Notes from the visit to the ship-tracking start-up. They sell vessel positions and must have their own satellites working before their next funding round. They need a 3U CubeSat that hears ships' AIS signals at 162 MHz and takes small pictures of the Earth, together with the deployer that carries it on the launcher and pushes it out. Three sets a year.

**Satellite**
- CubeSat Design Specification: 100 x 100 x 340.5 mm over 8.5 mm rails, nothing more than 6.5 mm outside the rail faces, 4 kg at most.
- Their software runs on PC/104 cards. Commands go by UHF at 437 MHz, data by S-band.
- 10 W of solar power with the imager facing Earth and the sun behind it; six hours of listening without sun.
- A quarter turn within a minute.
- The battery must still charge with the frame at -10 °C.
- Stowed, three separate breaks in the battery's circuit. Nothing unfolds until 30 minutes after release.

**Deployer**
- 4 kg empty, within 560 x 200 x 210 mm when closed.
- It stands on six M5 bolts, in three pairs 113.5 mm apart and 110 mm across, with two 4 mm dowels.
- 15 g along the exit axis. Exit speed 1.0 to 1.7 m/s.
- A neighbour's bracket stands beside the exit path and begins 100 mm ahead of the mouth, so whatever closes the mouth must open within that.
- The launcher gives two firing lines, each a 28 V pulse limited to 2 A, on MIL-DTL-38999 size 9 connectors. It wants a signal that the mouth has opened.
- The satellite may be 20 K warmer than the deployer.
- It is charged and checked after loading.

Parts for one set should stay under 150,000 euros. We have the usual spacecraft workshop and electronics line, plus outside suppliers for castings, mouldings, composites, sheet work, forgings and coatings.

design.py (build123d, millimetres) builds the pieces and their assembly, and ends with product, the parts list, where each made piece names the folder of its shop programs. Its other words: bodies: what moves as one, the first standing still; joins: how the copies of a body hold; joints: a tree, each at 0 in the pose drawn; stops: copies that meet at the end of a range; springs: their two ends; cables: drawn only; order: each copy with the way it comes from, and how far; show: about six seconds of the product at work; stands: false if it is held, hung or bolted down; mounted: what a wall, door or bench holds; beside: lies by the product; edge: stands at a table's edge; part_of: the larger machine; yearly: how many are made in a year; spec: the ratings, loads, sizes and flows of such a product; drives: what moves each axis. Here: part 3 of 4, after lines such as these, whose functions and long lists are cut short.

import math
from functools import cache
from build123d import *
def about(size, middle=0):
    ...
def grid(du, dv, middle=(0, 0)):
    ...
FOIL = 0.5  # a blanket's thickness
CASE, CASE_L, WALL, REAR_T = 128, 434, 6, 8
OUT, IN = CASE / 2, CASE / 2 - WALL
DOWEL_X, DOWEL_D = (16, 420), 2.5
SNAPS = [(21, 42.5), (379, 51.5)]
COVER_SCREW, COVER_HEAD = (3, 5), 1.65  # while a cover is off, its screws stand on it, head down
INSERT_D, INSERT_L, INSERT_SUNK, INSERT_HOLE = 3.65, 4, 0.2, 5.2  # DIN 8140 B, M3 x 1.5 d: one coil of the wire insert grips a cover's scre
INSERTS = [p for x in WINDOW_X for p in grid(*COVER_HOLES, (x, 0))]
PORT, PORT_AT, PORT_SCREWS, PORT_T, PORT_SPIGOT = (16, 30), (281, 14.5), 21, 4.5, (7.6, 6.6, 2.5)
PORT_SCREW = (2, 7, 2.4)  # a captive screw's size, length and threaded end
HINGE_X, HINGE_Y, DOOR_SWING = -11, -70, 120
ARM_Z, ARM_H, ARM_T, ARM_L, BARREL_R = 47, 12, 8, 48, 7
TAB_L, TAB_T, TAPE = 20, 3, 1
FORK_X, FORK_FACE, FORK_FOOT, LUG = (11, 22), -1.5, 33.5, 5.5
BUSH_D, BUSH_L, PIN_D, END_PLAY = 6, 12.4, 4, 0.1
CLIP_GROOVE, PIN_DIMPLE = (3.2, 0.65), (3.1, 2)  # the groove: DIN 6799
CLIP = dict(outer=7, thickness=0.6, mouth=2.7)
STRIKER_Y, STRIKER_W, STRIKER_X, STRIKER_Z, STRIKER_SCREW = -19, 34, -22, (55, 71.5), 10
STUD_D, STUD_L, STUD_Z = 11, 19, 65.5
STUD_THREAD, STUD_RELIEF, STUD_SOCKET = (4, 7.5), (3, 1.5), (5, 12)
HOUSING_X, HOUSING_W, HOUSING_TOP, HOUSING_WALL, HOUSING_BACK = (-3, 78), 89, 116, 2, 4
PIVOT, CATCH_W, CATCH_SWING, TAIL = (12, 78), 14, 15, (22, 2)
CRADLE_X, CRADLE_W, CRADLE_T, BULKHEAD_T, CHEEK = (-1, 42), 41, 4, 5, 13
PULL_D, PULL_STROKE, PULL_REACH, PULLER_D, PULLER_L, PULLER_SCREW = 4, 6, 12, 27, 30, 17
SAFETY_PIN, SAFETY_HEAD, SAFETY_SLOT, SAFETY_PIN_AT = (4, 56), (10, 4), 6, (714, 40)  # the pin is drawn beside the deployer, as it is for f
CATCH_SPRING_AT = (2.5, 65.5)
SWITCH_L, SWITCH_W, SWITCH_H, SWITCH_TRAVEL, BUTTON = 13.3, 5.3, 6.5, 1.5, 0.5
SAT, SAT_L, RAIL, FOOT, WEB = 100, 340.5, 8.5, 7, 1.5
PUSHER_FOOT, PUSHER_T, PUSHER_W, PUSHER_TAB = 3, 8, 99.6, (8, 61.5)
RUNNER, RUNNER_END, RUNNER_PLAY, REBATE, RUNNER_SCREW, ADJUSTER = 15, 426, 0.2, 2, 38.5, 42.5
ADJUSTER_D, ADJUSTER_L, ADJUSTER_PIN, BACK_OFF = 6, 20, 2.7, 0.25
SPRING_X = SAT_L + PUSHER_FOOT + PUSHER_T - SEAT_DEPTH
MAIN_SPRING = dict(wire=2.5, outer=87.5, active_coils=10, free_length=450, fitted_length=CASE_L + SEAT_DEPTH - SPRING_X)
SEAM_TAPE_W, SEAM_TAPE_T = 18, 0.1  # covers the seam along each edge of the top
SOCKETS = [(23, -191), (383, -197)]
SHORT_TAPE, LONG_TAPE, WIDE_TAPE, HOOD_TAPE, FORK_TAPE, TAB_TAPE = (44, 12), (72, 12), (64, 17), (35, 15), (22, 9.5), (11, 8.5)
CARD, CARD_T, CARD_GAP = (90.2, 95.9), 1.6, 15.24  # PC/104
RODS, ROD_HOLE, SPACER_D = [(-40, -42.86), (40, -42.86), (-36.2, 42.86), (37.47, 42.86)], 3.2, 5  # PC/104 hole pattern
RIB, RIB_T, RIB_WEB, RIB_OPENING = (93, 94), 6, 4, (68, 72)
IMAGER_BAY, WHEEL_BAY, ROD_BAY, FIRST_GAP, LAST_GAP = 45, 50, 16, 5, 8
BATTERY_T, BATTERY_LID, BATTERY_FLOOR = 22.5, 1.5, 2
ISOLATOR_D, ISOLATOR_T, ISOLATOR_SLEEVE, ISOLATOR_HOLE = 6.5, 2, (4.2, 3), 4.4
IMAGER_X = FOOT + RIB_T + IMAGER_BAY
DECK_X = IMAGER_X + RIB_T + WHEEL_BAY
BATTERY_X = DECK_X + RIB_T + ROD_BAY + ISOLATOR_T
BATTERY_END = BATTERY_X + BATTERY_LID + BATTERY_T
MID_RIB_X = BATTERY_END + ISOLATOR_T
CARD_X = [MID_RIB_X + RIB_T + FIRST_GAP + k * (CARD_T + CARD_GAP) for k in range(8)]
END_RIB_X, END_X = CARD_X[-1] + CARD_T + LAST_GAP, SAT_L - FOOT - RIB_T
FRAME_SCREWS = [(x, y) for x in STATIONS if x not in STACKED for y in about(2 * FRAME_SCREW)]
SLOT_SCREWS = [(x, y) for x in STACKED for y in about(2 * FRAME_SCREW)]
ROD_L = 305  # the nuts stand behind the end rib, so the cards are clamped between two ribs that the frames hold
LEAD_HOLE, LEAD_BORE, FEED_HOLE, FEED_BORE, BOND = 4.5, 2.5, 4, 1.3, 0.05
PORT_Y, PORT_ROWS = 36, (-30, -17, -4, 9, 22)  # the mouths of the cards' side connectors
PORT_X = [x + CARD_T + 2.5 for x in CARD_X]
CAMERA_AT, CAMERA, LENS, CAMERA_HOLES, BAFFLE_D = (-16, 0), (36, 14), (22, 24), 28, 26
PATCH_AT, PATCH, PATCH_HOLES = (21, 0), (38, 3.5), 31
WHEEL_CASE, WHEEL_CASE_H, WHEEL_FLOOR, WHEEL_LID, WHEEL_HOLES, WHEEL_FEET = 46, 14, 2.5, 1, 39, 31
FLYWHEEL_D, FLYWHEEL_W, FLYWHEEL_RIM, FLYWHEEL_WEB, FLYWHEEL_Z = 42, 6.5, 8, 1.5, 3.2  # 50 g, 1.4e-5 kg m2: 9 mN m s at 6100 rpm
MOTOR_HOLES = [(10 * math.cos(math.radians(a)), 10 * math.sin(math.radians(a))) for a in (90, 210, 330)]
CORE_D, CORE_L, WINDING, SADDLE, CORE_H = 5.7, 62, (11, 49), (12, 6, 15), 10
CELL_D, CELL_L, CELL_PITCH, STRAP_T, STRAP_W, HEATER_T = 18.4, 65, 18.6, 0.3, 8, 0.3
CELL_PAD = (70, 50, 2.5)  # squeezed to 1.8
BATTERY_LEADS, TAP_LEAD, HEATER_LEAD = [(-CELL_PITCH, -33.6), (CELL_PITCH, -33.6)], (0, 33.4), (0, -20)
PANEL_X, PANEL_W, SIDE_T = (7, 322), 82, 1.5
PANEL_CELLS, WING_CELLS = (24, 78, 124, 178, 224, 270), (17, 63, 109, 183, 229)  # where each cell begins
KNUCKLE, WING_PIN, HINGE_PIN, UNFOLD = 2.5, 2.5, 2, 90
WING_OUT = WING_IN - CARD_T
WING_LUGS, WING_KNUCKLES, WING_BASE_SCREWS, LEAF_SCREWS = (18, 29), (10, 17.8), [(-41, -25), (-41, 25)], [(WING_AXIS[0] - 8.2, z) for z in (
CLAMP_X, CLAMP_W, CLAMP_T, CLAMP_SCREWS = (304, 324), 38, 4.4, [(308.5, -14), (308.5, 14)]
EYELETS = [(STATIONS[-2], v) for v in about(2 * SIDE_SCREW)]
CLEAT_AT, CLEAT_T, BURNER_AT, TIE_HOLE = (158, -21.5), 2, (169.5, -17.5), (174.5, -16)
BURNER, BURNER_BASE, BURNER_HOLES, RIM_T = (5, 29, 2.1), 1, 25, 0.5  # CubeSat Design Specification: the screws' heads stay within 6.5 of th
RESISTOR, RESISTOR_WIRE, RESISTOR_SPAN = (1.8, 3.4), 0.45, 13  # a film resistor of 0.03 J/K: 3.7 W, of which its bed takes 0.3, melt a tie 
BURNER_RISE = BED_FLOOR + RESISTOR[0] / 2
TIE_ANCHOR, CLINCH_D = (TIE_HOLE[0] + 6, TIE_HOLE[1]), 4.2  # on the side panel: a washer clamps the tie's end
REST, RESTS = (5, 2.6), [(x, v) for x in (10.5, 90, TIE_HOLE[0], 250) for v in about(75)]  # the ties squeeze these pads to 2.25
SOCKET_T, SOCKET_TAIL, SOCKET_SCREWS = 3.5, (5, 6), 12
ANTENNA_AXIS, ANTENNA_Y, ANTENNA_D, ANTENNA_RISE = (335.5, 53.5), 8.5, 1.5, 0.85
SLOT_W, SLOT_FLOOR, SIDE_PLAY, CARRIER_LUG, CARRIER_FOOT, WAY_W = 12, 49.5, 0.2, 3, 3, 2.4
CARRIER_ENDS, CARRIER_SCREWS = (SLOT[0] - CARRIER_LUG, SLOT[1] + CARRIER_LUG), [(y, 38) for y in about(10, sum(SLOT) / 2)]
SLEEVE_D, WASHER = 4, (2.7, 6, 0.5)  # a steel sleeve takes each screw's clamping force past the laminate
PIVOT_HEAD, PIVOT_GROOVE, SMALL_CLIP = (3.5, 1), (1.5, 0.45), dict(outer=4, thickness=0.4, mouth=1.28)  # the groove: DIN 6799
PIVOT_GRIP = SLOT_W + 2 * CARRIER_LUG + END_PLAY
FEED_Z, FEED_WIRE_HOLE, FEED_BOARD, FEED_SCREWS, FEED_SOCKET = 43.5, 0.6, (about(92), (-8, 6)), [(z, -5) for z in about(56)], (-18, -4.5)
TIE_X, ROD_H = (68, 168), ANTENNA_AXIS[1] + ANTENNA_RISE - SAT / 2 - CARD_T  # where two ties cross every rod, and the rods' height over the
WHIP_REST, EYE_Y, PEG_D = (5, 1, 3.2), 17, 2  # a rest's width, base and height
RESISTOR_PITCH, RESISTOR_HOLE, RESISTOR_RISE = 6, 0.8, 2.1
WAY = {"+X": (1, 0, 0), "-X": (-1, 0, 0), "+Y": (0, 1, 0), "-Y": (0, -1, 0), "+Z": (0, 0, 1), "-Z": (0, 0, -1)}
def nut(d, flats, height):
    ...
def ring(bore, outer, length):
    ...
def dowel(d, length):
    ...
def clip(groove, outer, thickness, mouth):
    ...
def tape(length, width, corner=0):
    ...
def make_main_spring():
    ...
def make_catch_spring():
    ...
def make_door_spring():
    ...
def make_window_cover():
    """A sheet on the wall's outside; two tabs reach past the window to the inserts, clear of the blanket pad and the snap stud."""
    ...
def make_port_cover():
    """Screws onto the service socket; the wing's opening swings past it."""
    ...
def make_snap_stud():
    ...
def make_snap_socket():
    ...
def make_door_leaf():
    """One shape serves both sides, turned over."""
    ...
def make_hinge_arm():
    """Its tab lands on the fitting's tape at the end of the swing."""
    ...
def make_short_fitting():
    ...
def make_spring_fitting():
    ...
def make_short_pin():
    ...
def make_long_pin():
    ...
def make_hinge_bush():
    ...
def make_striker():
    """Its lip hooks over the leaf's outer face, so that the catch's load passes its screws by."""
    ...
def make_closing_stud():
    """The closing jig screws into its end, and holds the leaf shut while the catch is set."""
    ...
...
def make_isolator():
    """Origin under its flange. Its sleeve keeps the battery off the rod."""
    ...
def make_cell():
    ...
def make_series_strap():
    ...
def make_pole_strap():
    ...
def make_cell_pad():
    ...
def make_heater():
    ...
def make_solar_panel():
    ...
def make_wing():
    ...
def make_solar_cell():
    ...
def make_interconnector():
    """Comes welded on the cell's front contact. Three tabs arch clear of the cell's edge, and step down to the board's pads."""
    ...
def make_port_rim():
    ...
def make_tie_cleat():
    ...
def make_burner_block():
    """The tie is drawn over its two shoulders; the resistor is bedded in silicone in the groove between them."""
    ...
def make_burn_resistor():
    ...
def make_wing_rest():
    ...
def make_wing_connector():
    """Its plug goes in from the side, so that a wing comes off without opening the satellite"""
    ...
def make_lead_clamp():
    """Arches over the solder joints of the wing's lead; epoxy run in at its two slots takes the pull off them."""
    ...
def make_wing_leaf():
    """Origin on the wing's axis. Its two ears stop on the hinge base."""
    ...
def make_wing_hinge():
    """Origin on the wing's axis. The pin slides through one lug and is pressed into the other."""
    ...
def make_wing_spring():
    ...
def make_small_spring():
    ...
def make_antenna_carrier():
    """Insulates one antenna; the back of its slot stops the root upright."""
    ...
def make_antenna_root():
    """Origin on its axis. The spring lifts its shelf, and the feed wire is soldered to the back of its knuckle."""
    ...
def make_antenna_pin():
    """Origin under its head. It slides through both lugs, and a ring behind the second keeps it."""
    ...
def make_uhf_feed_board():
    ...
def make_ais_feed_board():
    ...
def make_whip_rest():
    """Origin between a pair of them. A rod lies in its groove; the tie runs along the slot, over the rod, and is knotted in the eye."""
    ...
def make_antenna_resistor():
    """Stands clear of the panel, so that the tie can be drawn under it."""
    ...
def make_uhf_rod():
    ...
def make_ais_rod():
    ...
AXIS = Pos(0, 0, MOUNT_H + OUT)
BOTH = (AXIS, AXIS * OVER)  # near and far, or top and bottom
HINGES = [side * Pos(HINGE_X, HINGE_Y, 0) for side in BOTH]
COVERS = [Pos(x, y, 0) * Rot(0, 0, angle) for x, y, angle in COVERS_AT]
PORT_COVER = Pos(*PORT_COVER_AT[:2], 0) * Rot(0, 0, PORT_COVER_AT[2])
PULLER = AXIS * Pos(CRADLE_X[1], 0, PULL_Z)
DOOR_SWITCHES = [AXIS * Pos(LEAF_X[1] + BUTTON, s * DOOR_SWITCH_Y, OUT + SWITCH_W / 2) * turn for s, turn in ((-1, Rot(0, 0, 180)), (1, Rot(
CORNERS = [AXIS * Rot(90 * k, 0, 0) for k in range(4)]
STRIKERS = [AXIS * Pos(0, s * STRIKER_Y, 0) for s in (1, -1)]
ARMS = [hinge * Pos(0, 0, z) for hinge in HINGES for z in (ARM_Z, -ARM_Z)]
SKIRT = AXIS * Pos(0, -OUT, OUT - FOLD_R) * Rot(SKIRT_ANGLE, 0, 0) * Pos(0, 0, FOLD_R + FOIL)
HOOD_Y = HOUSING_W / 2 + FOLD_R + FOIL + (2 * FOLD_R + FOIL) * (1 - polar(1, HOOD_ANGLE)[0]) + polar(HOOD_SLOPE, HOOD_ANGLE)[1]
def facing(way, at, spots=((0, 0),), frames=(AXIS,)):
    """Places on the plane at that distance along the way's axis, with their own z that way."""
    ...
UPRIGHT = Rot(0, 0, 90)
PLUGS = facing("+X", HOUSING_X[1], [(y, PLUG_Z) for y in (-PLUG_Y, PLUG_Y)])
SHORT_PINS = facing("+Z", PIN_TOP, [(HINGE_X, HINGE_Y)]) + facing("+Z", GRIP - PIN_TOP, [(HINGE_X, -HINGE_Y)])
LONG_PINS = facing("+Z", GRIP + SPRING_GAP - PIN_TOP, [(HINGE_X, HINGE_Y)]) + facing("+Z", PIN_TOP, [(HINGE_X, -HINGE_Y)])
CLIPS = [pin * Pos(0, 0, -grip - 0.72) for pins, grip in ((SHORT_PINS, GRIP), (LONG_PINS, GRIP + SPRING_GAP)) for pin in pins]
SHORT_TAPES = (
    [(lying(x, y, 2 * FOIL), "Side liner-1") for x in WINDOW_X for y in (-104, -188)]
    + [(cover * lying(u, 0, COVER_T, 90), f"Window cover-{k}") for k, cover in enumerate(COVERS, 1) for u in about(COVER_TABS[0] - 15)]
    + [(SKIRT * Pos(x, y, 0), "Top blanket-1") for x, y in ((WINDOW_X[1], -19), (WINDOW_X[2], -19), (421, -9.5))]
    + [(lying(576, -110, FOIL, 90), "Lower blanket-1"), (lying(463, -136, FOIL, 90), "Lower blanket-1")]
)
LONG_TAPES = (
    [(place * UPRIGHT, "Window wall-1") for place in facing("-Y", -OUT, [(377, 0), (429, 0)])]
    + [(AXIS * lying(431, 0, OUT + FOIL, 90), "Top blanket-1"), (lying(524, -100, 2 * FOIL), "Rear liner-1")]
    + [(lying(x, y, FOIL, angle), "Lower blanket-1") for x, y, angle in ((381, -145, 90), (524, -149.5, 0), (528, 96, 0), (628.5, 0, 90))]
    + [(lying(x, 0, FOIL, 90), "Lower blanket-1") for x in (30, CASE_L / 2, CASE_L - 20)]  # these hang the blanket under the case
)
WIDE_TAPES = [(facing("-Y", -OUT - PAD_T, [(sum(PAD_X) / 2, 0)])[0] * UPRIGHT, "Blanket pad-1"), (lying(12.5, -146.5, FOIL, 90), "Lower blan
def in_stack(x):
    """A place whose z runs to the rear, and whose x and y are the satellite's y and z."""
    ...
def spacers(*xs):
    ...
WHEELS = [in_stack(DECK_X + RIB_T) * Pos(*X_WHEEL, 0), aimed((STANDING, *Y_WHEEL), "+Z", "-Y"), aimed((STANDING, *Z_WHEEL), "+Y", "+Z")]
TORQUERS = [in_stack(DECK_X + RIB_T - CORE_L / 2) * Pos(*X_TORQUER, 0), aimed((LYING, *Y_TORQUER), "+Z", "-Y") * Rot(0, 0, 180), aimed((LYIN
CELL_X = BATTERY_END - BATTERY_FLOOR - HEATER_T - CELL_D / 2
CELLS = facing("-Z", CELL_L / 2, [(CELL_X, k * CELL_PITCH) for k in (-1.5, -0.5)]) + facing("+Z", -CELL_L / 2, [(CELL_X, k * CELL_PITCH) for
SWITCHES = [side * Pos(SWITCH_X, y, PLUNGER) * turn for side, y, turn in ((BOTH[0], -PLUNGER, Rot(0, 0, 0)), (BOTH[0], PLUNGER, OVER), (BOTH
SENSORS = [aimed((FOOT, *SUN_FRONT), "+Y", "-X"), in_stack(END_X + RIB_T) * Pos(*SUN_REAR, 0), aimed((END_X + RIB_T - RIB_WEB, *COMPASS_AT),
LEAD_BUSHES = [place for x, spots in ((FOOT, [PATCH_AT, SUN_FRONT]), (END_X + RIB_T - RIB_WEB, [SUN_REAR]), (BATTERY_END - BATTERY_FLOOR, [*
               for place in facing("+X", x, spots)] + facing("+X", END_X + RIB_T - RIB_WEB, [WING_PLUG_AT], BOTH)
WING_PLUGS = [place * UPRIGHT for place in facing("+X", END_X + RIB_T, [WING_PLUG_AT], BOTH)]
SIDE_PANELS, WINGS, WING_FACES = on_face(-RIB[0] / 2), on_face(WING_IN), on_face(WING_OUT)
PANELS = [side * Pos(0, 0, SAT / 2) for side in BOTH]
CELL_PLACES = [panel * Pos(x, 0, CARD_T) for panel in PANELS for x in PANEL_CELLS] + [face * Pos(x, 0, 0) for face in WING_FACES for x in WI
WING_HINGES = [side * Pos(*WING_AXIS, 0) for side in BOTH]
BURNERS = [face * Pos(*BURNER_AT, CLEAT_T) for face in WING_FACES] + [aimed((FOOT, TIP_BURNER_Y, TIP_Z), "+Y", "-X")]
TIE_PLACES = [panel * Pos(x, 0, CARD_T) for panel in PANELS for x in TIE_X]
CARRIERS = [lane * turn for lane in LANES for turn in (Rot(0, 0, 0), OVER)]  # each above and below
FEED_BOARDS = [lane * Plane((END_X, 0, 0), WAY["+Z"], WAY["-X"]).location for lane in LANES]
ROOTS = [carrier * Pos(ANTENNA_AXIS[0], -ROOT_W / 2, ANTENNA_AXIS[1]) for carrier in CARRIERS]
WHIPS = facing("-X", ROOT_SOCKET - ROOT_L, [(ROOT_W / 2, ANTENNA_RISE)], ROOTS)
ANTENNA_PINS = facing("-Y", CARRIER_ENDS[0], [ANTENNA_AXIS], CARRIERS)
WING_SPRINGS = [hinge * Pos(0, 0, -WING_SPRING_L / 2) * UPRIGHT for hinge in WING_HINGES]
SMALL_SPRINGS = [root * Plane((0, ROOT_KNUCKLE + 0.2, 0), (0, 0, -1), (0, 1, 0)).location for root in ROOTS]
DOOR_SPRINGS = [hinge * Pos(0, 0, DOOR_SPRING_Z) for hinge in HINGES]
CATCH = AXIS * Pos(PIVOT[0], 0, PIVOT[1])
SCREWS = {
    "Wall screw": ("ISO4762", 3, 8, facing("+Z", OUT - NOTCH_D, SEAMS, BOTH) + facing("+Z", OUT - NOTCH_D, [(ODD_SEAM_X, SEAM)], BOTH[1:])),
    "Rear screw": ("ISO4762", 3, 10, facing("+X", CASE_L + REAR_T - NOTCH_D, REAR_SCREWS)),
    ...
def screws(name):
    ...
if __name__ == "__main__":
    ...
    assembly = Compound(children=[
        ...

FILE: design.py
        *[p * make_window_cover() for p in COVERS],  # Window cover
        PORT_COVER * make_port_cover(),  # Port cover-1
        Pos(*SAFETY_PIN_AT, 0) * make_safety_pin(),  # Safety pin-1
        *[p * make_snap_stud() for p in facing("-Y", -OUT, SNAPS)],  # Snap stud
        *[Pos(*p, FOIL) * make_snap_socket() for p in SOCKETS],  # Snap socket
        *[p * make_door_leaf() for p in BOTH],  # Door leaf
        *[p * make_hinge_arm() for p in ARMS],  # Hinge arm
        *[p * make_hinge_bush() for p in ARMS],  # Hinge bush
        *[p * make_short_fitting() for p in HINGES],  # Short fitting
        *[p * make_spring_fitting() for p in HINGES],  # Spring fitting
        *[p * make_short_pin() for p in SHORT_PINS],  # Short pin
        *[p * make_long_pin() for p in LONG_PINS],  # Long pin
        *[p * clip(CLIP_GROOVE[0], **CLIP) for p in CLIPS],  # Retaining ring
        *[p * make_door_spring() for p in DOOR_SPRINGS],  # Door spring
        *[p * make_striker() for p in STRIKERS],  # Striker
        *[p * make_closing_stud() for p in facing("-X", STRIKER_X, [(0, STUD_Z)], STRIKERS)],  # Closing stud
        AXIS * make_release_housing(),  # Release housing-1
        AXIS * make_catch_cradle(),  # Catch cradle-1
        CATCH * make_catch(),  # Catch-1
        *[p * dowel(PIN_D, 2 * CHEEK) for p in facing("+Y", -CHEEK, [PIVOT])],  # Catch pivot
        AXIS * Pos(CATCH_SPRING_AT[0], 0, CATCH_SPRING_AT[1]) * make_catch_spring(),  # Catch spring-1
        PULLER * make_pin_puller(),  # Pin puller-1
        PULLER * make_release_pin(),  # Release pin-1
        *[p * make_switch() for p in DOOR_SWITCHES + SWITCHES],  # Switch
        *[p * make_switch_button() for p in DOOR_SWITCHES + SWITCHES],  # Switch button
        *[p * make_connector() for p in PLUGS],  # Firing connector
        *[p * make_dust_cap() for p in PLUGS],  # Dust cap
        AXIS * Pos(SAT_L, 0, 0) * make_pusher_plate(),  # Pusher plate-1

        *[p * Pos(SAT_L + PUSHER_FOOT + PUSHER_T - REBATE, 0, 0) * make_runner() for p in CORNERS],  # Runner
        in_stack(SPRING_X) * make_main_spring(),  # Main spring-1
        AXIS * Pos(0, 0, OUT) * make_top_blanket(),  # Top blanket-1
        AXIS * Pos(0, 0, OUT + FOIL) * make_seam_tape(-1),  # Near seam tape-1
        AXIS * Pos(0, 0, OUT + FOIL) * make_seam_tape(1),  # Far seam tape-1
        AXIS * Pos(0, 0, HOUSING_TOP) * make_housing_blanket(),  # Housing blanket-1
        AXIS * Pos(0, 0, HOUSING_TOP) * make_nose_blanket(),  # Nose blanket-1
        Pos(0, 0, 0) * make_lower_blanket(),  # Lower blanket-1
        Pos(0, 0, FOIL) * make_side_liner(),  # Side liner-1
        Pos(0, 0, FOIL) * make_rear_liner(),  # Rear liner-1
        *[p * tape(*SHORT_TAPE) for p, _ in SHORT_TAPES],  # Short tape
        *[p * tape(*LONG_TAPE) for p, _ in LONG_TAPES],  # Long tape
        *[p * tape(*WIDE_TAPE) for p, _ in WIDE_TAPES],  # Wide tape
        *[p * tape(*HOOD_TAPE) for p in facing("-Y", -HOOD_Y, [(59.5, 37)])],  # Skirt tape
        *[p * UPRIGHT * tape(*FORK_TAPE, 2) for p in facing("-Y", FORK_FACE, [(sum(FORK_X) / 2 - 0.5, z) for z in (ARM_Z, -ARM_Z)], HINGES)],  # Stop tape
        *[p * UPRIGHT * tape(*TAB_TAPE) for p in facing("+Y", FORK_FACE - 2 * TAPE, [(TAB_L - TAB_TAPE[1] / 2 - 0.5, 0)], [arm * Rot(0, 0, -DOOR_SWING) for arm in ARMS])],  # Tab tape
        *[p * make_side_frame() for p in BOTH],  # Side frame
        in_stack(FOOT) * make_front_plate(),  # Front plate-1
        in_stack(IMAGER_X) * make_imager_deck(),  # Imager deck-1
        in_stack(DECK_X) * make_attitude_deck(),  # Attitude deck-1
        *[in_stack(x) * make_rib() for x in (MID_RIB_X, END_RIB_X)],  # Rib
        in_stack(END_X) * make_end_plate(),  # End plate-1
        *[p * make_side_panel() for p in SIDE_PANELS],  # Side panel
        *[p * make_anchor_nut() for p in facing("-Z", 0, [TIE_ANCHOR], SIDE_PANELS)],  # Anchor nut
        *[p * ring(*WASHER) for p in facing("+Z", SIDE_T, [TIE_ANCHOR], SIDE_PANELS)],  # Anchor washer
        *[p * make_plunger() for p in facing("+X", BUTTON, frames=SWITCHES)],  # Plunger
        *[p * ring(ROD_HOLE, SPACER_D, IMAGER_BAY) for p in spacers(FOOT + RIB_T)],  # Imager spacer
        *[p * ring(ROD_HOLE, SPACER_D, WHEEL_BAY) for p in spacers(IMAGER_X + RIB_T)],  # Wheel spacer
        *[p * ring(ROD_HOLE, SPACER_D, ROD_BAY) for p in spacers(DECK_X + RIB_T)],  # Torquer spacer
        *[p * ring(ROD_HOLE, SPACER_D, FIRST_GAP) for p in spacers(MID_RIB_X + RIB_T)],  # First spacer
        *[p * ring(ROD_HOLE, SPACER_D, CARD_GAP) for p in spacers(*[x + CARD_T for x in CARD_X[:-1]])],  # Card spacer
        *[p * ring(ROD_HOLE, SPACER_D, LAST_GAP) for p in spacers(CARD_X[-1] + CARD_T)],  # Last spacer
        *[p * nut(3, 5.5, 2.4) for p in spacers(END_RIB_X + RIB_T)],  # Stack nut
        in_stack(CARD_X[0]) * make_charging_board(),  # Charging board-1
        in_stack(CARD_X[1]) * make_power_board(),  # Power board-1
        in_stack(CARD_X[2]) * make_attitude_board(),  # Attitude board-1
        in_stack(CARD_X[0] + CARD_T) * make_stack_connector(),  # Bottom connector-1
        *[in_stack(x + CARD_T) * make_stack_connector() for x in CARD_X[1:3]],  # Stack connector
        in_stack(CARD_X[3]) * make_shielded_card(8),  # Main computer-1
        in_stack(CARD_X[4]) * make_shielded_card(7),  # Trial computer-1
        in_stack(CARD_X[5]) * make_shielded_card(10),  # AIS receiver-1
        in_stack(CARD_X[6]) * make_shielded_card(11),  # UHF radio-1
        in_stack(CARD_X[7]) * make_shielded_card(13, False),  # S-band radio-1
        *[p * make_imager() for p in facing("-X", IMAGER_X, [CAMERA_AT])],  # Imager
        *[p * make_baffle() for p in facing("-X", FOOT, [CAMERA_AT])],  # Baffle
        *[p * make_patch_antenna() for p in facing("-X", FOOT, [PATCH_AT])],  # Patch antenna
        *[p * make_sensor(6) for p in SENSORS[:2]],  # Sun sensor
        SENSORS[2] * make_sensor(0),  # Magnetometer-1
        SIDE_PANELS[0] * Pos(*PORT_AT, SIDE_T) * make_service_socket(),  # Service socket-1
        *[p * make_wheel_housing() for p in WHEELS],  # Wheel housing
        *[p * Pos(0, 0, WHEEL_CASE_H) * make_wheel_lid() for p in WHEELS],  # Wheel lid
        *[p * Pos(0, 0, FLYWHEEL_Z) * make_flywheel() for p in WHEELS],  # Flywheel
        *[p * make_motor() for p in WHEELS],  # Wheel motor
        *[p * make_motor_shaft() for p in WHEELS],  # Motor rotor
        *[p * make_torquer_core() for p in TORQUERS],  # Torquer core
        *[p * make_winding() for p in TORQUERS],  # Torquer winding
        *[p * Pos(0, 0, z) * make_saddle() for p in TORQUERS[1:] for z in about(CORE_L - SADDLE[1])],  # Saddle
        *[p * ring(LEAD_BORE, LEAD_HOLE - BOND, RIB_WEB) for p in LEAD_BUSHES],  # Lead bush
        *[p * ring(FEED_BORE, FEED_HOLE - BOND, RIB_T) for p in facing("+X", END_X, [(0, FEED_Z)], CARRIERS)],  # Feed bush
        in_stack(BATTERY_X) * make_battery_lid(),  # Battery lid-1
        in_stack(BATTERY_X + BATTERY_LID) * make_cell_pad(),  # Cell pad-1
        in_stack(BATTERY_X + BATTERY_LID) * make_battery_box(),  # Battery box-1
        *[p * make_isolator() for p in facing("-X", BATTERY_X, RODS) + facing("+X", BATTERY_END, RODS)],  # Battery isolator
        in_stack(BATTERY_END - BATTERY_FLOOR - HEATER_T) * make_heater(),  # Battery heater-1
        *[p * make_cell() for p in CELLS],  # Battery cell
        AXIS * Pos(CELL_X, 0, CELL_L / 2) * make_series_strap(),  # Series strap-1
        *[AXIS * Pos(CELL_X, y, -CELL_L / 2 - STRAP_T) * make_pole_strap() for y, _ in BATTERY_LEADS],  # Pole strap
        *[p * make_solar_panel() for p in PANELS],  # Solar panel
        *[p * make_wing() for p in WINGS],  # Wing
        *[p * make_solar_cell() for p in CELL_PLACES],  # Solar cell
        *[p * make_interconnector() for p in CELL_PLACES],  # Interconnector
        *[p * Pos(*PORT_AT, 0) * make_port_rim() for p in WING_FACES],  # Port rim
        *[p * ring(3.2, 7, 0.5) for p in facing("+Z", 0, EYELETS, WING_FACES)],  # Wing eyelet
        *[p * make_tie_cleat() for p in WING_FACES],  # Tie cleat
        *[p * make_burner_block() for p in BURNERS],  # Burner block
        *[p * make_burn_resistor() for p in BURNERS],  # Burn resistor
        *[p * make_wing_rest() for p in facing("+Z", SIDE_T, RESTS, SIDE_PANELS)],  # Wing rest
        *[p * make_wing_connector() for p in WING_PLUGS],  # Wing connector
        *[p * make_lead_clamp() for p in WING_FACES],  # Lead clamp
        *[p * make_wing_leaf() for p in WING_HINGES],  # Wing leaf
        *[p * make_wing_hinge() for p in WING_HINGES],  # Wing hinge
        *[p * Pos(0, 0, -WING_LUGS[1]) * dowel(WING_PIN, 2 * WING_LUGS[1]) for p in WING_HINGES],  # Wing pin
        *[p * make_wing_spring() for p in WING_SPRINGS],  # Wing spring
        *[p * nut(2, 4, 1) for p in facing("-Z", 0, LEAF_SCREWS + CLAMP_SCREWS, WINGS)],  # Wing nut
        *[p * nut(2.5, 5, 1.25) for p in facing("-Z", 0, [CLEAT_AT], WINGS)],  # Cleat nut
        *[p * make_small_spring() for p in SMALL_SPRINGS],  # Small spring
        *[p * make_antenna_carrier() for p in CARRIERS],  # Antenna carrier
        *[p * ring(WASHER[0], SLEEVE_D - BOND, CARRIER_FOOT) for p in facing("+X", END_X + RIB_T, CARRIER_SCREWS, CARRIERS)],  # Carrier sleeve
        *[p * ring(*WASHER) for p in facing("+X", END_X + RIB_T + CARRIER_FOOT, CARRIER_SCREWS, CARRIERS)],  # Carrier washer
        *[p * make_antenna_root() for p in ROOTS],  # Antenna root
        *[p * make_antenna_pin() for p in ANTENNA_PINS],  # Antenna pin
        *[p * Pos(0, 0, -PIVOT_GRIP - PIVOT_GROOVE[1]) * clip(PIVOT_GROOVE[0], **SMALL_CLIP) for p in ANTENNA_PINS],  # Small ring
        FEED_BOARDS[0] * make_uhf_feed_board(),  # UHF feed board-1
        FEED_BOARDS[1] * make_ais_feed_board(),  # AIS feed board-1
        *[p * Rot(0, 0, angle) * make_whip_rest() for p in TIE_PLACES for angle in (180, 0)],  # Whip rest
        *[p * make_antenna_resistor() for p in TIE_PLACES],  # Antenna resistor
        *[p * make_uhf_rod() for p in WHIPS[:2]],  # UHF rod
        *[p * make_ais_rod() for p in WHIPS[2:]],  # AIS rod
        *screws("Wall screw"),  # Wall screw
        *screws("Rear screw"),  # Rear screw
        *screws("Pad screw"),  # Pad screw
        *screws("Web screw"),  # Web screw
        *screws("Fitting screw"),  # Fitting screw
        *screws("Arm screw"),  # Arm screw
        *screws("Striker screw"),  # Striker screw
        *screws("Cradle screw"),  # Cradle screw
        *screws("Puller screw"),  # Puller screw
        *screws("Door switch screw"),  # Door switch screw
        *screws("Connector screw"),  # Connector screw
        *screws("Housing screw"),  # Housing screw
        *screws("Bracket screw"),  # Bracket screw
        *screws("Tie screw"),  # Tie screw
        *screws("Runner screw"),  # Runner screw
        *screws("Cover screw"),  # Cover screw
        *screws("Port screw"),  # Port screw
        *screws("Frame screw"),  # Frame screw
        *screws("Slot screw"),  # Slot screw
        *screws("Panel screw"),  # Panel screw
        *screws("Side screw"),  # Side screw
        *screws("Anchor screw"),  # Anchor screw
        *screws("Plug screw"),  # Plug screw
        *screws("Socket screw"),  # Socket screw
        *screws("Stack rod"),  # Stack rod
        *screws("Imager screw"),  # Imager screw
        *screws("Patch screw"),  # Patch screw
        *screws("Sensor screw"),  # Sensor screw
        *screws("Motor screw"),  # Motor screw
        *screws("Hub screw"),  # Hub screw
        *screws("Lid screw"),  # Lid screw
        *screws("Deck screw"),  # Deck screw
        *screws("Switch screw"),  # Switch screw
        *screws("Carrier screw"),  # Carrier screw
        *screws("Feed screw"),  # Feed screw
        *screws("Hinge screw"),  # Hinge screw
        *screws("Leaf screw"),  # Leaf screw
        *screws("Clamp screw"),  # Clamp screw
        *screws("Cleat screw"),  # Cleat screw
        *screws("Resistor screw"),  # Resistor screw
    ])


# ---------------------------------------------------------------- product


def c(name, *numbers):
    """Copies of a piece, by their numbers or ranges of them; all of a screw if none is given."""
    numbers = numbers or [range(1, len(SCREWS[name][-1]) + 1)]
    return [f"{name}-{k}" for n in numbers for k in ([n] if isinstance(n, int) else n)]


def nth(name, k, size):
    """The k-th set of that many copies."""
    return c(name, range((k - 1) * size + 1, k * size + 1))


def spot(frame, *point):
    return [round(v, 3) for v in (frame * Pos(*point)).position]


def heading(frame, way):
    return [round(v, 3) for v in (frame * Pos(WAY[way])).position - frame.position]


def put(copies, way=None, travel=20, frame=AXIS):
    step = {"put": [copies] if isinstance(copies, str) else copies}
    return step | {"from": heading(frame, way), "travel": travel} if way else step


def group(name, *steps):
    return {"group": name, "steps": list(steps)}


def made(material, finish, **more):
    return {"material": material, "finish": finish, **more}


def bought(name, finish, grams, **more):
    return {"bought": name, "finish": finish, "grams": grams, **more}


def thread(d, pitch, a, b, male=False):
    return {"male": male, "d": d, "pitch": pitch, "from": list(a), "to": list(b)}


AL, STRONG, SHEET, STAINLESS, WIRE = "aluminium 6061-T6", "aluminium 7075-T6", "aluminium 5052-H32", "stainless steel 303", "stainless steel 304"
CASE_GREY, FITTING_GREY, GOLD, WHITE = "#aaa691 anodised", "#94918a anodised", "#dcb624 plastic", "#eee2e6 plastic"
PIECES = {
    **{name: made(AL, CASE_GREY) for name in ("Window wall", "Far wall", "Top wall", "Bottom wall", "Rear plate", "Blanket pad", "Port cover")},
    **{name: made(STRONG, FITTING_GREY) for name in ("Door leaf", "Hinge arm", "Short fitting", "Spring fitting", "Striker", "Catch cradle")},
    **{name: made(AL, "aluminium") for name in ("Release housing", "Pusher plate", "Front plate", "Imager deck", "Attitude deck", "Rib",
                                                "End plate", "Wheel housing", "Saddle", "Battery box", "Wing leaf", "Wing hinge")},
    **{name: made(SHEET, "aluminium") for name in ("Window cover", "Wheel lid", "Battery lid", "Port rim")},
    **{name: made(STAINLESS, "stainless steel") for name in ("Short pin", "Long pin", "Safety pin", "Flywheel")},
    **{name: made("stainless spring steel 301", "stainless steel") for name in ("Door spring", "Small spring", "Wing spring")},
    **{name: made("PET", GOLD, flexible=True) for name in ("Top blanket", "Housing blanket", "Nose blanket", "Lower blanket")},
    **{name: made("PET", "chrome", flexible=True) for name in ("Side liner", "Rear liner")},
    **{name: made("FR4", "green plastic") for name in ("Charging board", "Power board", "Attitude board")},
    **{name: made("FR4", "#1c1e1e plastic") for name in ("Solar panel", "Wing")},
    **{name: made(WIRE, "stainless steel") for name in ("Series strap", "Pole strap")},
    **{name: made("phosphor bronze", "gold") for name in ("UHF rod", "AIS rod")},
    "Closing stud": made(AL, "aluminium") | {"threads": [thread(STUD_THREAD[0], 0.7, (0, 0, -STUD_RELIEF[1]), (0, 0, -STUD_THREAD[1]), True)]},
    **{name: made(WIRE, "stainless steel") for name in ("Catch spring", "Tie cleat")},
    "Harness bracket": made(STRONG, "aluminium"),
    "Hinge bush": made("phosphor bronze", "bronze"),
    "Catch": made("stainless steel 420", "stainless steel"),
    "Runner": made(AL, "#4a4a46 anodised"),
    "Side frame": made(STRONG, "#1a1a1a anodised"),
    "Side panel": made(SHEET, "#1a1a1a anodised"),
    "Baffle": made(AL, "#1a1a1a anodised"),
    "Plunger": made("acetal (POM)", "white plastic"),
    "Lead clamp": made("phenolic laminate", "#9c6238 plastic"),
    "Whip rest": made("PA12", "white plastic"),
    "Antenna carrier": made("phenolic laminate", "#9c6238 plastic"),
    "Antenna root": made("brass C360", "gold"),
    "Burner block": made("phenolic laminate", "#3a3a38 plastic"),
    **{name: made("FR4", "green plastic") for name in ("UHF feed board", "AIS feed board")},
}
for name, piece in PIECES.items():
    piece["folder"] = name.lower().replace(" ", "_")
PIECES["Striker"]["threads"] = [thread(4, 0.7, (STRIKER_X, 0, STUD_Z), (STRIKER_X + 9, 0, STUD_Z))]
PIECES["Rear plate"]["threads"] = [thread(ADJUSTER_D, 1, (0, *p), (REAR_T, *p)) for p in grid(2 * ADJUSTER, 2 * ADJUSTER)]
PIECES["Front plate"]["threads"] = [thread(3, 0.5, (*p, 0), (*p, RIB_T)) for p in RODS]
PULLER_NAME = "pin puller actuator, shape-memory, 110 N, 6 mm stroke, side load 220 N pulling and 2200 N holding, two firing circuits 2 A"
MOTOR_NAME = "flat brushless motor 26 x 10.4, 6 V 1.5 W, with Hall sensors and speed controller, 3 mN m, 8200 rpm"
SWITCH_NAME = "long-stroke subminiature microswitch 30 V 3 A, pin plunger with return spring: free at 7, trips at 6.4 +-0.2, solid at 5.1"
CELL_NAME = "triple-junction solar cell 40 x 80 with cover glass and welded Kovar interconnector, 2.4 V 0.5 A"
BUS_NAME = "PC/104 CubeSat bus connector, two headers 2 x 26, 2.54 pitch, 3 A a pin"
PIECES |= {
    **{name: {"bought": f"{standard} M{d}x{length}", "finish": "stainless steel"} for name, (standard, d, length, *_) in SCREWS.items()},
    **{name: bought(f"captive {head} screw M{d} x {length}, threaded for {end}", "stainless steel", grams, threads=[thread(d, pitch, (0, 0, end - length), (0, 0, -length), True)])
       for name, head, (d, length, end), pitch, grams in (("Port screw", "countersunk", PORT_SCREW, 0.4, 0.17),)},
    **{name: {"bought": size, "finish": "stainless steel"} for name, size in (
        ("Wall dowel", f"ISO2338 {DOWEL_D}x8"), ("Catch pivot", f"ISO2338 {PIN_D}x{2 * CHEEK}"), ("Wing pin", f"ISO2338 {WING_PIN}x{2 * WING_LUGS[1]}"),
        ("Lock nut", f"ISO4035 M{ADJUSTER_D}"), ("Stack nut", "ISO4032 M3"), ("Wing nut", "ISO4035 M2"), ("Cleat nut", "ISO4035 M2.5"), ("Retaining ring", "DIN6799 3.2"),
        ("Wing eyelet", "ISO7089 M3"), ("Anchor nut", "CLINCH M2.5"), ("Anchor washer", "ISO7089 M2.5"), ("Carrier washer", "ISO7089 M2.5"), ("Small ring", "DIN6799 1.5"))},
    "Cover insert": bought("screw-locking wire thread insert M3 x 1.5 d, DIN 8140 B", "stainless steel", 0.1, material=WIRE,
                           threads=[thread(INSERT_D, 0.5, (0, 0, 0), (0, 0, INSERT_L), True), thread(COVER_SCREW[0], 0.5, (0, 0, 0), (0, 0, INSERT_L))]),
    "Adjuster": bought(f"spring plunger M{ADJUSTER_D} x {ADJUSTER_L} with pin, stroke 2, 15 to 46 N", "stainless steel", 3,
                       threads=[thread(ADJUSTER_D, 1, (0, 0, BACK_OFF), (0, 0, BACK_OFF + ADJUSTER_L), True)]),
    "Antenna pin": bought(f"flanged pivot pin {HINGE_PIN} g6, grip {PIVOT_GRIP:g}, with retaining ring groove", "stainless steel", 0.55, material=STAINLESS),
    "Carrier sleeve": bought(f"stainless spacer sleeve {WASHER[0]} x {SLEEVE_D} x {CARRIER_FOOT}", "stainless steel", 0.15, material=STAINLESS),
    "Battery isolator": bought(f"glass-epoxy G10 shoulder washer M3, flange {ISOLATOR_D} x {ISOLATOR_T}", "#b8c48a plastic", 0.13, material="FR4"),
    **{f"{side} seam tape": bought(f"polyimide tape {SEAM_TAPE_W} wide, punched with the blanket", GOLD, 0.9) for side in ("Near", "Far")},
    "Battery cell": bought("lithium-ion cell 18650, 3.7 V 3 Ah, steel can", "#3f7f5f plastic", 46, material="steel DC01"),
    **{name: bought(f"hook-and-loop tape {a} x {b}", WHITE, round(a * b * 0.0004, 2), material="fabric") for name, (a, b) in (
        ("Short tape", SHORT_TAPE), ("Long tape", LONG_TAPE), ("Wide tape", WIDE_TAPE), ("Skirt tape", HOOD_TAPE), ("Stop tape", FORK_TAPE), ("Tab tape", TAB_TAPE))},
    **{f"{name} spacer": bought(f"aluminium spacer {ROD_HOLE} x {SPACER_D} x {length}", "aluminium", round(0.031 * length, 2), material=AL) for name, length in (
        ("Imager", IMAGER_BAY), ("Wheel", WHEEL_BAY), ("Torquer", ROD_BAY), ("First", FIRST_GAP), ("Card", CARD_GAP), ("Last", LAST_GAP))},
    "Main spring": bought("compression spring, wire {wire}, outer {outer}, {active_coils} coils, free length {free_length}, 0.056 N/mm".format(**MAIN_SPRING), "stainless steel", 124),
    "Snap stud": bought("snap fastener, screw stud M3", "stainless steel", 2, threads=[thread(3, 0.5, (0, 0, 0), (0, 0, -5), True)]),
    "Snap socket": bought("snap fastener, socket 14 with eyelet", "stainless steel", 1.5),
    "Pin puller": bought(PULLER_NAME, "stainless steel", 70),
    "Release pin": bought(PULLER_NAME, "stainless steel", 2),
    "Switch": bought(SWITCH_NAME, "black plastic", 0.5),
    "Switch button": bought(SWITCH_NAME, "red plastic", 0.02),
    "Firing connector": bought("MIL-DTL-38999 wall receptacle, shell 9, 6 contacts 5 A", "#6b3420 paint", 11),
    "Dust cap": bought("protective cap for shell 9", "#bb4628 plastic", 2, material="LDPE"),
    "Stack connector": bought(f"{BUS_NAME}, stack-through tails", "black plastic", 18),
    "Bottom connector": bought(f"{BUS_NAME}, short solder tails 2.7", "black plastic", 15),
    "Wing connector": bought("latching panel socket with side-entry plug, 4 contacts 2 A", "black plastic", 1.5),
    "Main computer": bought("PC/104 on-board computer with watchdog, 3.3 V 0.5 W", "aluminium", 110),
    "Trial computer": bought("PC/104 on-board computer, 3.3 V 0.5 W", "aluminium", 100),
    "AIS receiver": bought("PC/104 AIS receiver 162 MHz, 5 V 1 W", "aluminium", 160),
    "UHF radio": bought("PC/104 UHF transceiver 437 MHz, 5 V 3 W", "aluminium", 170),
    "S-band radio": bought("PC/104 S-band transmitter, 5 V 5 W", "aluminium", 190),
    "Imager": bought("camera module 5 MP with 25 mm lens, 3.3 V 0.8 W", "black plastic", 75,
                     threads=[thread(2.5, 0.45, (*p, 0), (*p, 6)) for p in grid(CAMERA_HOLES, CAMERA_HOLES)]),
    "Patch antenna": bought("S-band ceramic patch antenna 38 x 38", "#d9c9a0 plastic", 20),
    "Sun sensor": bought("digital sun sensor, 120 degrees, 3.3 V", "gold", 5),
    "Magnetometer": bought("three-axis magnetometer, 3.3 V", "black plastic", 5),
    "Service socket": bought("service socket with charging and data contacts and remove-before-flight switch, 5 A, in a stainless shell with self-locking threads", "blackened steel", 9,
                             material=STAINLESS, threads=[thread(2, 0.4, (0, v, 0), (0, v, SOCKET_T)) for v in about(PORT_SCREWS) + about(SOCKET_SCREWS)]),
    "Wheel motor": bought(MOTOR_NAME, "black plastic", 20, threads=[thread(2, 0.4, (*p, 0), (*p, -4)) for p in MOTOR_HOLES]),
    "Motor rotor": bought(MOTOR_NAME, "stainless steel", 0.55),
    "Torquer core": bought(f"nickel-iron rod {CORE_D - 0.1:g} x {CORE_L}, 48 % nickel, annealed for low remanence", "nickel", 12.5),
    "Torquer winding": bought("enamelled copper wire 0.127, 6063 turns, 5 V 0.12 W", "copper", 18, material="copper"),
    "Battery heater": bought("polyimide foil heater 7.4 V 2 W with thermostat, thermal fuse and two thermistors, 10k and 100k", "#c8781e plastic", 2),
    "Solar cell": bought(CELL_NAME, "#12121e plastic", 3.6),
    "Interconnector": bought(CELL_NAME, "gold", 0.05),
    **{name: bought("axial metal film burn resistor 0204, 15 ohm 7.4 V 0.5 A", finish, 0.06) for name, finish in (("Burn resistor", "#3a3a38 paint"), ("Antenna resistor", "#6f9bc4 paint"))},
    "Lead bush": bought(f"silicone grommet sleeve {LEAD_BORE} x {LEAD_HOLE} x {RIB_WEB}", "black rubber", 0.06, material="silicone"),
    "Feed bush": bought(f"silicone grommet sleeve {FEED_BORE} x {FEED_HOLE} x {RIB_T}", "black rubber", 0.08, material="silicone"),
    "Wing rest": bought("self-adhesive silicone pad {} x {}".format(*REST), "black rubber", 0.06, material="silicone"),
    "Cell pad": bought("silicone foam pad {} x {} x {}".format(*CELL_PAD), "black rubber", 2.5, material="foam"),
}

# What moves
NUMBERS, WAYS = (1, 2), ("near", "far")
ANTENNAS = ["upper UHF antenna", "lower UHF antenna", "upper AIS antenna", "lower AIS antenna"]
WHIP_COPIES = c("UHF rod", 1, 2) + c("AIS rod", 1, 2)
WHEEL_NAMES = ["x wheel", "y wheel", "z wheel"]
CARDS = ["Charging board-1", "Power board-1", "Attitude board-1", "Main computer-1", "Trial computer-1", "AIS receiver-1", "UHF radio-1", "S-band radio-1"]
BUS_CONNECTORS = ["Bottom connector-1", "Stack connector-1", "Stack connector-2"]
CELL_CARRIERS = [f"Solar panel-{k}" for k in NUMBERS for _ in PANEL_CELLS] + [f"Wing-{k}" for k in NUMBERS for _ in WING_CELLS]
FLIGHT = 520
LAUNCH = 560  # N on the doors: 3.8 kg at 15 g
UNLOCKED = {"release pin": PULL_STROKE, "catch": CATCH_SWING}
OPEN = UNLOCKED | {"near door": DOOR_SWING, "far door": DOOR_SWING}
FREE = OPEN | {"satellite": FLIGHT}


def cells_on(board, name="Solar cell"):
    return [f"{name}-{k}" for k, carrier in enumerate(CELL_CARRIERS, 1) if carrier == board]


def tapes_on(carrier):
    return [f"{name} tape-{k}" for name, strips in (("Short", SHORT_TAPES), ("Long", LONG_TAPES), ("Wide", WIDE_TAPES)) for k, (_, on) in enumerate(strips, 1) if on == carrier]


def copies_in(step):
    return [copy for inner in step["steps"] for copy in copies_in(inner)] if "steps" in step else [copy for copy in step["put"] if copy[0] != "@"]


def wheel_steps(k, p):
    return group(f"wheel {k}", put(c("Wheel housing", k)), put(c("Wheel motor", k) + c("Motor rotor", k), "-Z", 25, p), put(nth("Motor screw", k, 3), "+Z", 25, p),
                 put(c("Flywheel", k), "+Z", 20, p), put(c("Hub screw", 2 * k - 1), "+X", 25, p), put(c("Hub screw", 2 * k), "-X", 25, p),
                 put(c("Wheel lid", k), "+Z", 10, p), put(nth("Lid screw", k, 4), "+Z", 10, p))


def torquer_steps(k, p):
    saddles = [put(c("Saddle", 2 * k - 3), "-Z", 12, p), put(c("Saddle", 2 * k - 2), "+Z", 12, p)] if k > 1 else []
    return group(f"torquer {k}", put(c("Torquer core", k)), put(c("Torquer winding", k)) | {"in_place": "wound"}, *saddles)


def frame_steps(k, switches):
    p = BOTH[k - 1]
    fitted = [step for n in switches for step in (put(c("Plunger", n), "-X", 14), put(c("Switch", n + 2) + c("Switch button", n + 2), "-Z", 15, p), put(nth("Switch screw", n, 2), "-Z", 15, p))]
    return group(f"frame {k}", put(c("Side frame", k)), *fitted)


def board_steps(board, p):
    return [put(board), *[put(list(unit), "+Z", 10, p) for unit in zip(cells_on(board), cells_on(board, "Interconnector"))]]


def wing_steps(k, p):
    return group(f"wing {k}", *board_steps(f"Wing-{k}", p), put(c("Port rim", k) + nth("Wing eyelet", k, 2) + c("Tie cleat", k) + c("Wing leaf", k), "+Z", 10, p),
                 put(c("Burner block", k) + c("Lead clamp", k), "+Z", 10, p), put(c("Burn resistor", k), "+Z", 10, p),
                 put(nth("Resistor screw", k, 2) + c("Cleat screw", k) + nth("Leaf screw", k, 2) + nth("Clamp screw", k, 2), "+Z", 12, p),
                 put(nth("Wing nut", k, 4) + c("Cleat nut", k), "-Z", 10, p))


def hinge_steps(k, p):
    return group(f"hinged wing {k}", put(c("Wing hinge", k)), put(c("Wing spring", k), "-Y", 15, p), put(f"@wing {k}", "-Y", 15, p), put(c("Wing pin", k), "+Z", 70, p))


def side_panel_steps(k, p, *more):
    return group(f"{WAYS[k - 1]} panel", put(c("Side panel", k)), put(c("Anchor nut", k), "-Z", 10, p), put(nth("Wing rest", k, len(RESTS)) + c("Anchor washer", k), "+Z", 10, p),
                 put(c("Anchor screw", k), "+Z", 10, p), *more)


def antenna_steps(k, p):
    return [group(f"antenna {k}", put(c("Antenna root", k)), put(WHIP_COPIES[k - 1], "-X", 10, p)),
            group(f"carrier {k}", put(c("Antenna carrier", k)), put(nth("Carrier sleeve", k, 2), "+X", 10, p), put(c("Small spring", k), "+Z", 18, p), put(f"@antenna {k}", "+Z", 12, p),
                  put(c("Antenna pin", k), "-Y", 25, p), put(c("Small ring", k), "-X", 8, p))]


def door_steps(k, p):
    arms = [group(f"arm {n}", put(c("Hinge arm", n)), put(c("Hinge bush", n), "+Z", 16), put(c("Tab tape", n), "+Y", 6, ARMS[n - 1] * Rot(0, 0, -DOOR_SWING))) for n in (2 * k - 1, 2 * k)]
    return [*arms, group(f"door {k}", put(c("Door leaf", k)), put([f"@arm {2 * k - 1}"], "-X", 20), put([f"@arm {2 * k}"], "-X", 20), put(nth("Arm screw", k, 4), "-X", 15),
                         put(c("Door spring", k), "-Y", 25, p), put(c("Striker", k), "+Z", 15), put(nth("Striker screw", k, 2), "+Z", 20), put(c("Closing stud", k), "-X", 12))]

def threaded_on(copies):
    return put(copies, "+X", ROD_L + 5)


WING_GROUPS = [wing_steps(k, p) for k, p in zip(NUMBERS, WINGS)]
DOOR_GROUPS = [door_steps(k, p) for k, p in zip(NUMBERS, BOTH)]
SATELLITE_STEPS = [
    *[wheel_steps(k, p) for k, p in enumerate(WHEELS, 1)],
    *[torquer_steps(k, p) for k, p in enumerate(TORQUERS, 1)],
    group("attitude unit", put("Attitude deck-1"), put("@wheel 1", "+X", 20), put(nth("Deck screw", 1, 4), "-X", 15), put("@wheel 2", "-X", 20), put("@wheel 3", "-X", 50),
          put(nth("Deck screw", 3, 4), "+X", 25), put("@torquer 2", "+X", 25), put("@torquer 3", "+X", 25), put(nth("Deck screw", 2, 4), "-X", 60), put("@torquer 1", "-X", 60)),
    group("imager", put("Imager deck-1"), put("Imager-1", "-X", 10), put(c("Imager screw"), "+X", 15)),
    group("cells", put("Series strap-1"), *[put(c("Battery cell", k), "-Z", 70) for k in (1, 2, 3, 4)], put(c("Pole strap", 1, 2), "-Z", 10)),
    group("battery lid", put("Battery lid-1"), put("Cell pad-1", "+X", 10)),
    group("battery", put("Battery box-1"), put(c("Lead bush", 4, 5, 6, 7), "+X", 6), put("Battery heater-1", "-X", 25), put("@cells", "-X", 25)),
    *[group(f"card {k}", put(CARDS[k - 1]), put(connector, "+X", 10)) for k, connector in enumerate(BUS_CONNECTORS, 1)],
    frame_steps(1, (1, 2)), frame_steps(2, (3,)),
    group("end plate", put("End plate-1"), put(c("Lead bush", 3, 8, 9) + nth("Feed bush", 2, 2), "+X", 8), put(["Sun sensor-2"] + c("Wing connector", 1, 2), "+X", 10),
          put(c("Sensor screw", 3, 4) + c("Plug screw"), "+X", 10), put(["Magnetometer-1", "AIS feed board-1"], "-X", 10), put(c("Sensor screw", 5, 6) + nth("Feed screw", 2, 2), "-X", 12)),
    side_panel_steps(1, SIDE_PANELS[0], put("Service socket-1", "-Y", 12), put(c("Socket screw"), "+Y", 10)), side_panel_steps(2, SIDE_PANELS[1]),
    *[group(f"solar panel {k}", *board_steps(f"Solar panel-{k}", p), put(nth("Antenna resistor", k, 2) + nth("Whip rest", k, 4), "+Z", 10, p)) for k, p in zip(NUMBERS, PANELS)],
    *[step for k, p in enumerate(CARRIERS, 1) for step in antenna_steps(k, p)],
    *WING_GROUPS,
    *[hinge_steps(k, p) for k, p in zip(NUMBERS, BOTH)],
    group("satellite", put("Front plate-1"), put(c("Lead bush", 1, 2) + nth("Feed bush", 1, 2), "-X", 6), put(["Baffle-1", "Patch antenna-1", "Sun sensor-1", "Burner block-3"], "-X", 25),
          put(c("Patch screw") + c("Sensor screw", 1, 2) + nth("Resistor screw", 3, 2) + ["Burn resistor-3"], "-X", 12), put("UHF feed board-1", "+X", 10), put(nth("Feed screw", 1, 2), "+X", 12),
          put(c("Stack rod"), "+X", 20), threaded_on(nth("Imager spacer", 1, 4)), threaded_on("@imager"), threaded_on(nth("Wheel spacer", 1, 4)), threaded_on("@attitude unit"),
          threaded_on(nth("Torquer spacer", 1, 4)), threaded_on(nth("Battery isolator", 1, 4)), threaded_on("@battery lid"), threaded_on("@battery"),
          threaded_on(nth("Battery isolator", 2, 4)), threaded_on("Rib-1"), threaded_on(nth("First spacer", 1, 4)),
          *[step for k, card in enumerate(CARDS[:-1], 1) for step in (threaded_on(f"@card {k}" if k <= 3 else card), threaded_on(nth("Card spacer", k, 4)))],
          threaded_on(CARDS[-1]), threaded_on(nth("Last spacer", 1, 4)), threaded_on("Rib-2"), put(nth("Stack nut", 1, 4), "+X", 15),
          put("@frame 2", "-Z", 20), put("@end plate", "+Z", 100), put(nth("Frame screw", 2, len(FRAME_SCREWS)) + nth("Slot screw", 2, len(SLOT_SCREWS)), "-Z", 12),
          put("@frame 1", "+Z", 20), put(nth("Frame screw", 1, len(FRAME_SCREWS)) + nth("Slot screw", 1, len(SLOT_SCREWS)), "+Z", 12),
          # Every inner lead is plugged in while both sides are open; the wings plug in outside
          *[step for k, p in zip(NUMBERS, BOTH) for step in (put(f"@solar panel {k}", "+Z", 10, p), put(nth("Panel screw", k, 10), "+Z", 10, p))],
          *[step for k, p in enumerate(CARRIERS, 1) for step in (put(f"@carrier {k}", "+Z", 30, p), put(nth("Carrier washer", k, 2), "+X", 10, p), put(nth("Carrier screw", k, 2), "+X", 15, p))],
          *[step for k, p, side in zip(NUMBERS, BOTH, WAYS) for step in (
              put(f"@{side} panel", "-Y", 15, p), put(nth("Side screw", k, 10), "-Y", 10, p), put(f"@hinged wing {k}", "-Y", 20, p), put(nth("Hinge screw", k, 2), "+X", 12))]),
]
CASE_STEPS = [
    group("case", put("Bottom wall-1"),
          put("@near wall", "+Z", 10), put("@far wall", "+Z", 10), put(nth("Wall screw", 2, 16) + c("Wall screw", 33), "-Z", 12), put("Top wall-1", "+Z", 15), put(nth("Wall screw", 1, 16), "+Z", 12),
          put("@pusher", "+X", 110), put("Main spring-1", "+X", 110), put("Rear plate-1", "+X", 20), put(c("Rear screw"), "+X", 15),
          put(["Blanket pad-1", "Short fitting-1", "Snap stud-1", "Snap stud-2"] + c("Web screw"), "-Y", 15), put("Spring fitting-1", "-Y", 15),
          put(["Short fitting-2", "Spring fitting-2"], "+Y", 15), put(c("Pad screw") + nth("Fitting screw", 1, 4), "-Y", 15), put(nth("Fitting screw", 2, 4), "+Y", 15),
          put(c("Stop tape", 1, 2) + tapes_on("Blanket pad-1") + tapes_on("Window wall-1"), "-Y", 10), put(c("Stop tape", 3, 4), "+Y", 10),
          put("@satellite", "-X", SAT_L + 30),  # the hold-back screws are in from here until the catch is set
          *[step for k, p in zip(NUMBERS, BOTH) for step in (put(f"@door {k}", "-X", 40), put(c("Short pin", k) if k == 1 else c("Long pin", k), "+Z", 45))],
          put("Long pin-1", "+Z", 40), put("Short pin-2", "+Z", 30), put(c("Retaining ring", 1, 2, 3, 4), "-X", 20),
          put("@release unit", "+Z", 35), put(c("Cradle screw"), "+Z", 30),
          *[put(c("Switch", k) + c("Switch button", k), "+Z", 15) for k in NUMBERS], put(c("Door switch screw"), "+Z", 30),
          put(nth("Adjuster", 1, 4), "+X", 20), put(nth("Lock nut", 1, 4), "+X", 10),
          put("@housing", "+Z", 40), put(c("Housing screw"), "+Z", 60)),
]
ORDER = [
    *SATELLITE_STEPS,
    group("near wall", put("Window wall-1"), put(c("Wall dowel", 1, 2), "+Z", 10), put(c("Wall dowel", 7, 8), "-Z", 10), put(nth("Cover insert", 1, len(INSERTS)), "-Y", 8)),
    group("far wall", put("Far wall-1"), put(c("Wall dowel", 3, 4), "+Z", 10), put(c("Wall dowel", 5, 6), "-Z", 10)),
    group("pusher", put("Pusher plate-1"), put(nth("Runner", 1, 4), "+X", 10), put(c("Runner screw"), "-X", 18)),
    *[step for steps in DOOR_GROUPS for step in steps],
    group("release unit", put("Catch cradle-1"), put("Catch spring-1", "+Z", 20), put("Catch-1", "+Z", 30), put("Catch pivot-1", "-Y", 40),
          put(["Pin puller-1", "Release pin-1"], "+X", 20), put(c("Puller screw"), "+X", 35)),
    group("housing", put("Release housing-1"), put(c("Firing connector", 1, 2), "+X", 20), put(c("Connector screw"), "+X", 20)),
    *CASE_STEPS,
    group("top blanket", put("Top blanket-1"), put(["Near seam tape-1", "Far seam tape-1"], "+Z", 10),
          put([t for t in tapes_on("Top blanket-1") if "Short" in t], "+Z", 10, SKIRT), put([t for t in tapes_on("Top blanket-1") if "Long" in t], "+Z", 10)),
    group("housing blanket", put("Housing blanket-1"), put("Skirt tape-1", "-Y", 10)),
    put("Lower blanket-1"), put(["Side liner-1", "Rear liner-1"], "+Z", 10),
    put(tapes_on("Lower blanket-1") + c("Snap socket", 1, 2), "+Z", 10), put(tapes_on("Side liner-1") + tapes_on("Rear liner-1"), "+Z", 10),
    put("@case", "+Z", 20), put("@top blanket", "+Z", 140), put("Harness bracket-1", "+Z", 10), put("Bracket screw-1", "+Z", 30), put("Tie screw-1", "-X", 10),
    {"put": ["@housing blanket"], "path": [[20, 0, 0], [0, 0, 130]]}, put("Nose blanket-1", "+Z", 50), put(c("Dust cap", 1, 2), "+X", 15),
    *[step for k in (1, 2, 3) for step in (put(c("Window cover", k), "+Z", 20), put(nth("Cover screw", k, 4), "+Z", 20), put(tapes_on(f"Window cover-{k}"), "+Z", 10))],
    put("Port cover-1", "+Z", 10), put(c("Port screw"), "+Z", 10), put("Safety pin-1", "+Z", 10),
]

BODIES = {
    "release pin": ["Release pin-1"],
    "catch": ["Catch-1"],
    **{f"{side} door": [copy for step in steps for copy in copies_in(step) if "spring" not in copy] for side, steps in zip(WAYS, DOOR_GROUPS)},
    **{f"{side} door switch": c("Switch button", k) for k, side in zip(NUMBERS, WAYS)},
    "pusher": ["Pusher plate-1"] + nth("Runner", 1, 4) + c("Runner screw"),
    **{f"plunger {k}": c("Plunger", k) + c("Switch button", k + 2) for k in (1, 2, 3)},
    **{f"{side} wing": copies_in(steps) for side, steps in zip(WAYS, WING_GROUPS)},
    **{name: c("Antenna root", k) + [WHIP_COPIES[k - 1]] for k, name in enumerate(ANTENNAS, 1)},
    **{name: c("Flywheel", k) + c("Motor rotor", k) + nth("Hub screw", k, 2) for k, name in enumerate(WHEEL_NAMES, 1)},
}
MOVING = {copy for copies in BODIES.values() for copy in copies}
BODIES = {"case": ["Bottom wall-1"], "satellite": [copy for step in SATELLITE_STEPS for copy in copies_in(step) if copy not in MOVING], **BODIES}


def joint(name, kind, on, frame, way, end=None, **more):
    return {"name": name, "type": kind, "on": on, "moves": name, "at": spot(frame, 0, 0, 0), "axis": heading(frame, way), **({"range": [0, end]} if end else {}), **more}


def stops(name, end, shut, wide):
    return [{"joint": name, "at": at, "between": pair} for at, pair in ((0, shut), (end, wide)) if pair]


def legs(copy, frame, sizes, fixed, moving):
    wire, _, coils, leg, bend, _ = sizes.values()
    return {"copy": copy, "from": [fixed, spot(frame, leg, bend, (coils + 0.5) * wire)], "to": [moving, spot(frame, bend, leg, wire / 2)]}


def lead(d, corners, body="satellite", finish="white plastic", frame=AXIS):
    """A cable along straight runs, with a bend of 3.6 diameters at each corner."""
    points = [Vector(spot(frame, *p)) for p in corners]
    runs = [(b - a).normalized() for a, b in zip(points, points[1:])]
    through = [(points[0], runs[0])]
    for p, before, after in zip(points[1:], runs, runs[1:]):
        back = 3.6 * d * math.tan(math.radians(before.get_angle(after)) / 2)
        through += [(p - before * back, before), (p + after * back, after)]
    return {"d": d, "finish": finish, "through": [[body, [round(v, 2) for v in p], [round(v, 3) for v in way]] for p, way in through + [(points[-1], runs[-1])]]}


def to_card(corners, k, row, d=1, **more):
    """A lead whose last corner lies in a side channel runs on along it, and turns in to a connector of card k."""
    _, y, z = corners[-1]
    x, mouth = PORT_X[k], math.copysign(PORT_Y - 2 * (k > 2), y)
    turn = [(x, y, PORT_ROWS[row])] if abs(PORT_ROWS[row] - z) > 7.5 * d else []
    return lead(d, [*corners, (x, y, z), *turn, (x, mouth, PORT_ROWS[row])], **more)


def over_hinge(first, second):
    """One cable from its runs on two bodies; it hangs free between them."""
    return first | {"through": first["through"] + second["through"]}


def from_battery(d, corners, place, y, turns, pin, finish="white plastic"):
    """A lead runs across under the charging board to a side channel, and climbs through the board's notch to its pin of a socket; place counts the leads side by side."""
    under, over = MID_RIB_X + RIB_T + 0.8 + 1.5 * place, PORT_X[0] - 0.8 + 1.5 * place
    first, second, third = turns
    return lead(d, [corners[0], *[(under, *p[-2:]) for p in corners], (under, y, first), (under, y, second), (over, y, third), (over, y, pin),
                    (PORT_X[0], math.copysign(PORT_Y, y), pin)], finish=finish)


def antenna_tie(frame):
    """From eye to eye, over both rods and under the resistor."""
    eye, over, under = WHIP_REST[2] - 1 - TIE_D, ROD_H + (ANTENNA_D + TIE_D) / 2, RESISTOR_RISE - (RESISTOR[0] + TIE_D) / 2
    half = [(EYE_Y + 1.5, eye), (EYE_Y - 2, eye), (ANTENNA_Y + 0.5, over), (ANTENNA_Y - 0.5, over), (0.5, under)]
    return lead(TIE_D, [(0, -v, z) for v, z in half] + [(0, v, z) for v, z in half[::-1]], frame=frame)


def wing_tie(body, frame):
    """From its anchor through the wing, and in one line over a shoulder, the resistor and the other shoulder to the cleat's screw."""
    (x, v), reach, shoulder = BURNER_AT, TIE_HOLE[0] - BURNER_AT[0], CLEAT_T + BURNER[2] + TIE_D / 2
    way = [(reach - 0.95, 0), (BURNER[0] / 2 - 0.2, shoulder - 0.05), (0, CLEAT_T + ON_BURNER), (0.6 - BURNER[0] / 2, shoulder), (CLEAT_AT[0] + 2 - x, CLEAT_T + TIE_D)]
    anchor = (TIE_ANCHOR[0] - 3, TIE_ANCHOR[1], WING_OUT + RIB[0] / 2 + SIDE_T + TIE_D)
    return lead(TIE_D, [anchor, *[(x + u, v + u * (TIE_HOLE[1] - v) / reach, z) for u, z in way]], body, frame=frame)


def burner_wires(body, frame, s, near, far):
    """From a burn resistor's two ends on through those corners, toward the block's end s; the far one first runs back beside the block, under the tie."""
    end = s * RESISTOR_SPAN / 2
    back = [(0, -end, BURNER_RISE), (BESIDE, -end, BURNER_RISE), (BESIDE, -end / 3, 0.3)]
    return [lead(0.4, corners, body, "copper", frame) for corners in ([(0, end, BURNER_RISE), *near], back + far)]


TIE_D, BESIDE = 0.3, -BURNER[0] / 2 - 1.1
ON_BURNER = BURNER_RISE + (RESISTOR[0] + TIE_D) / 2
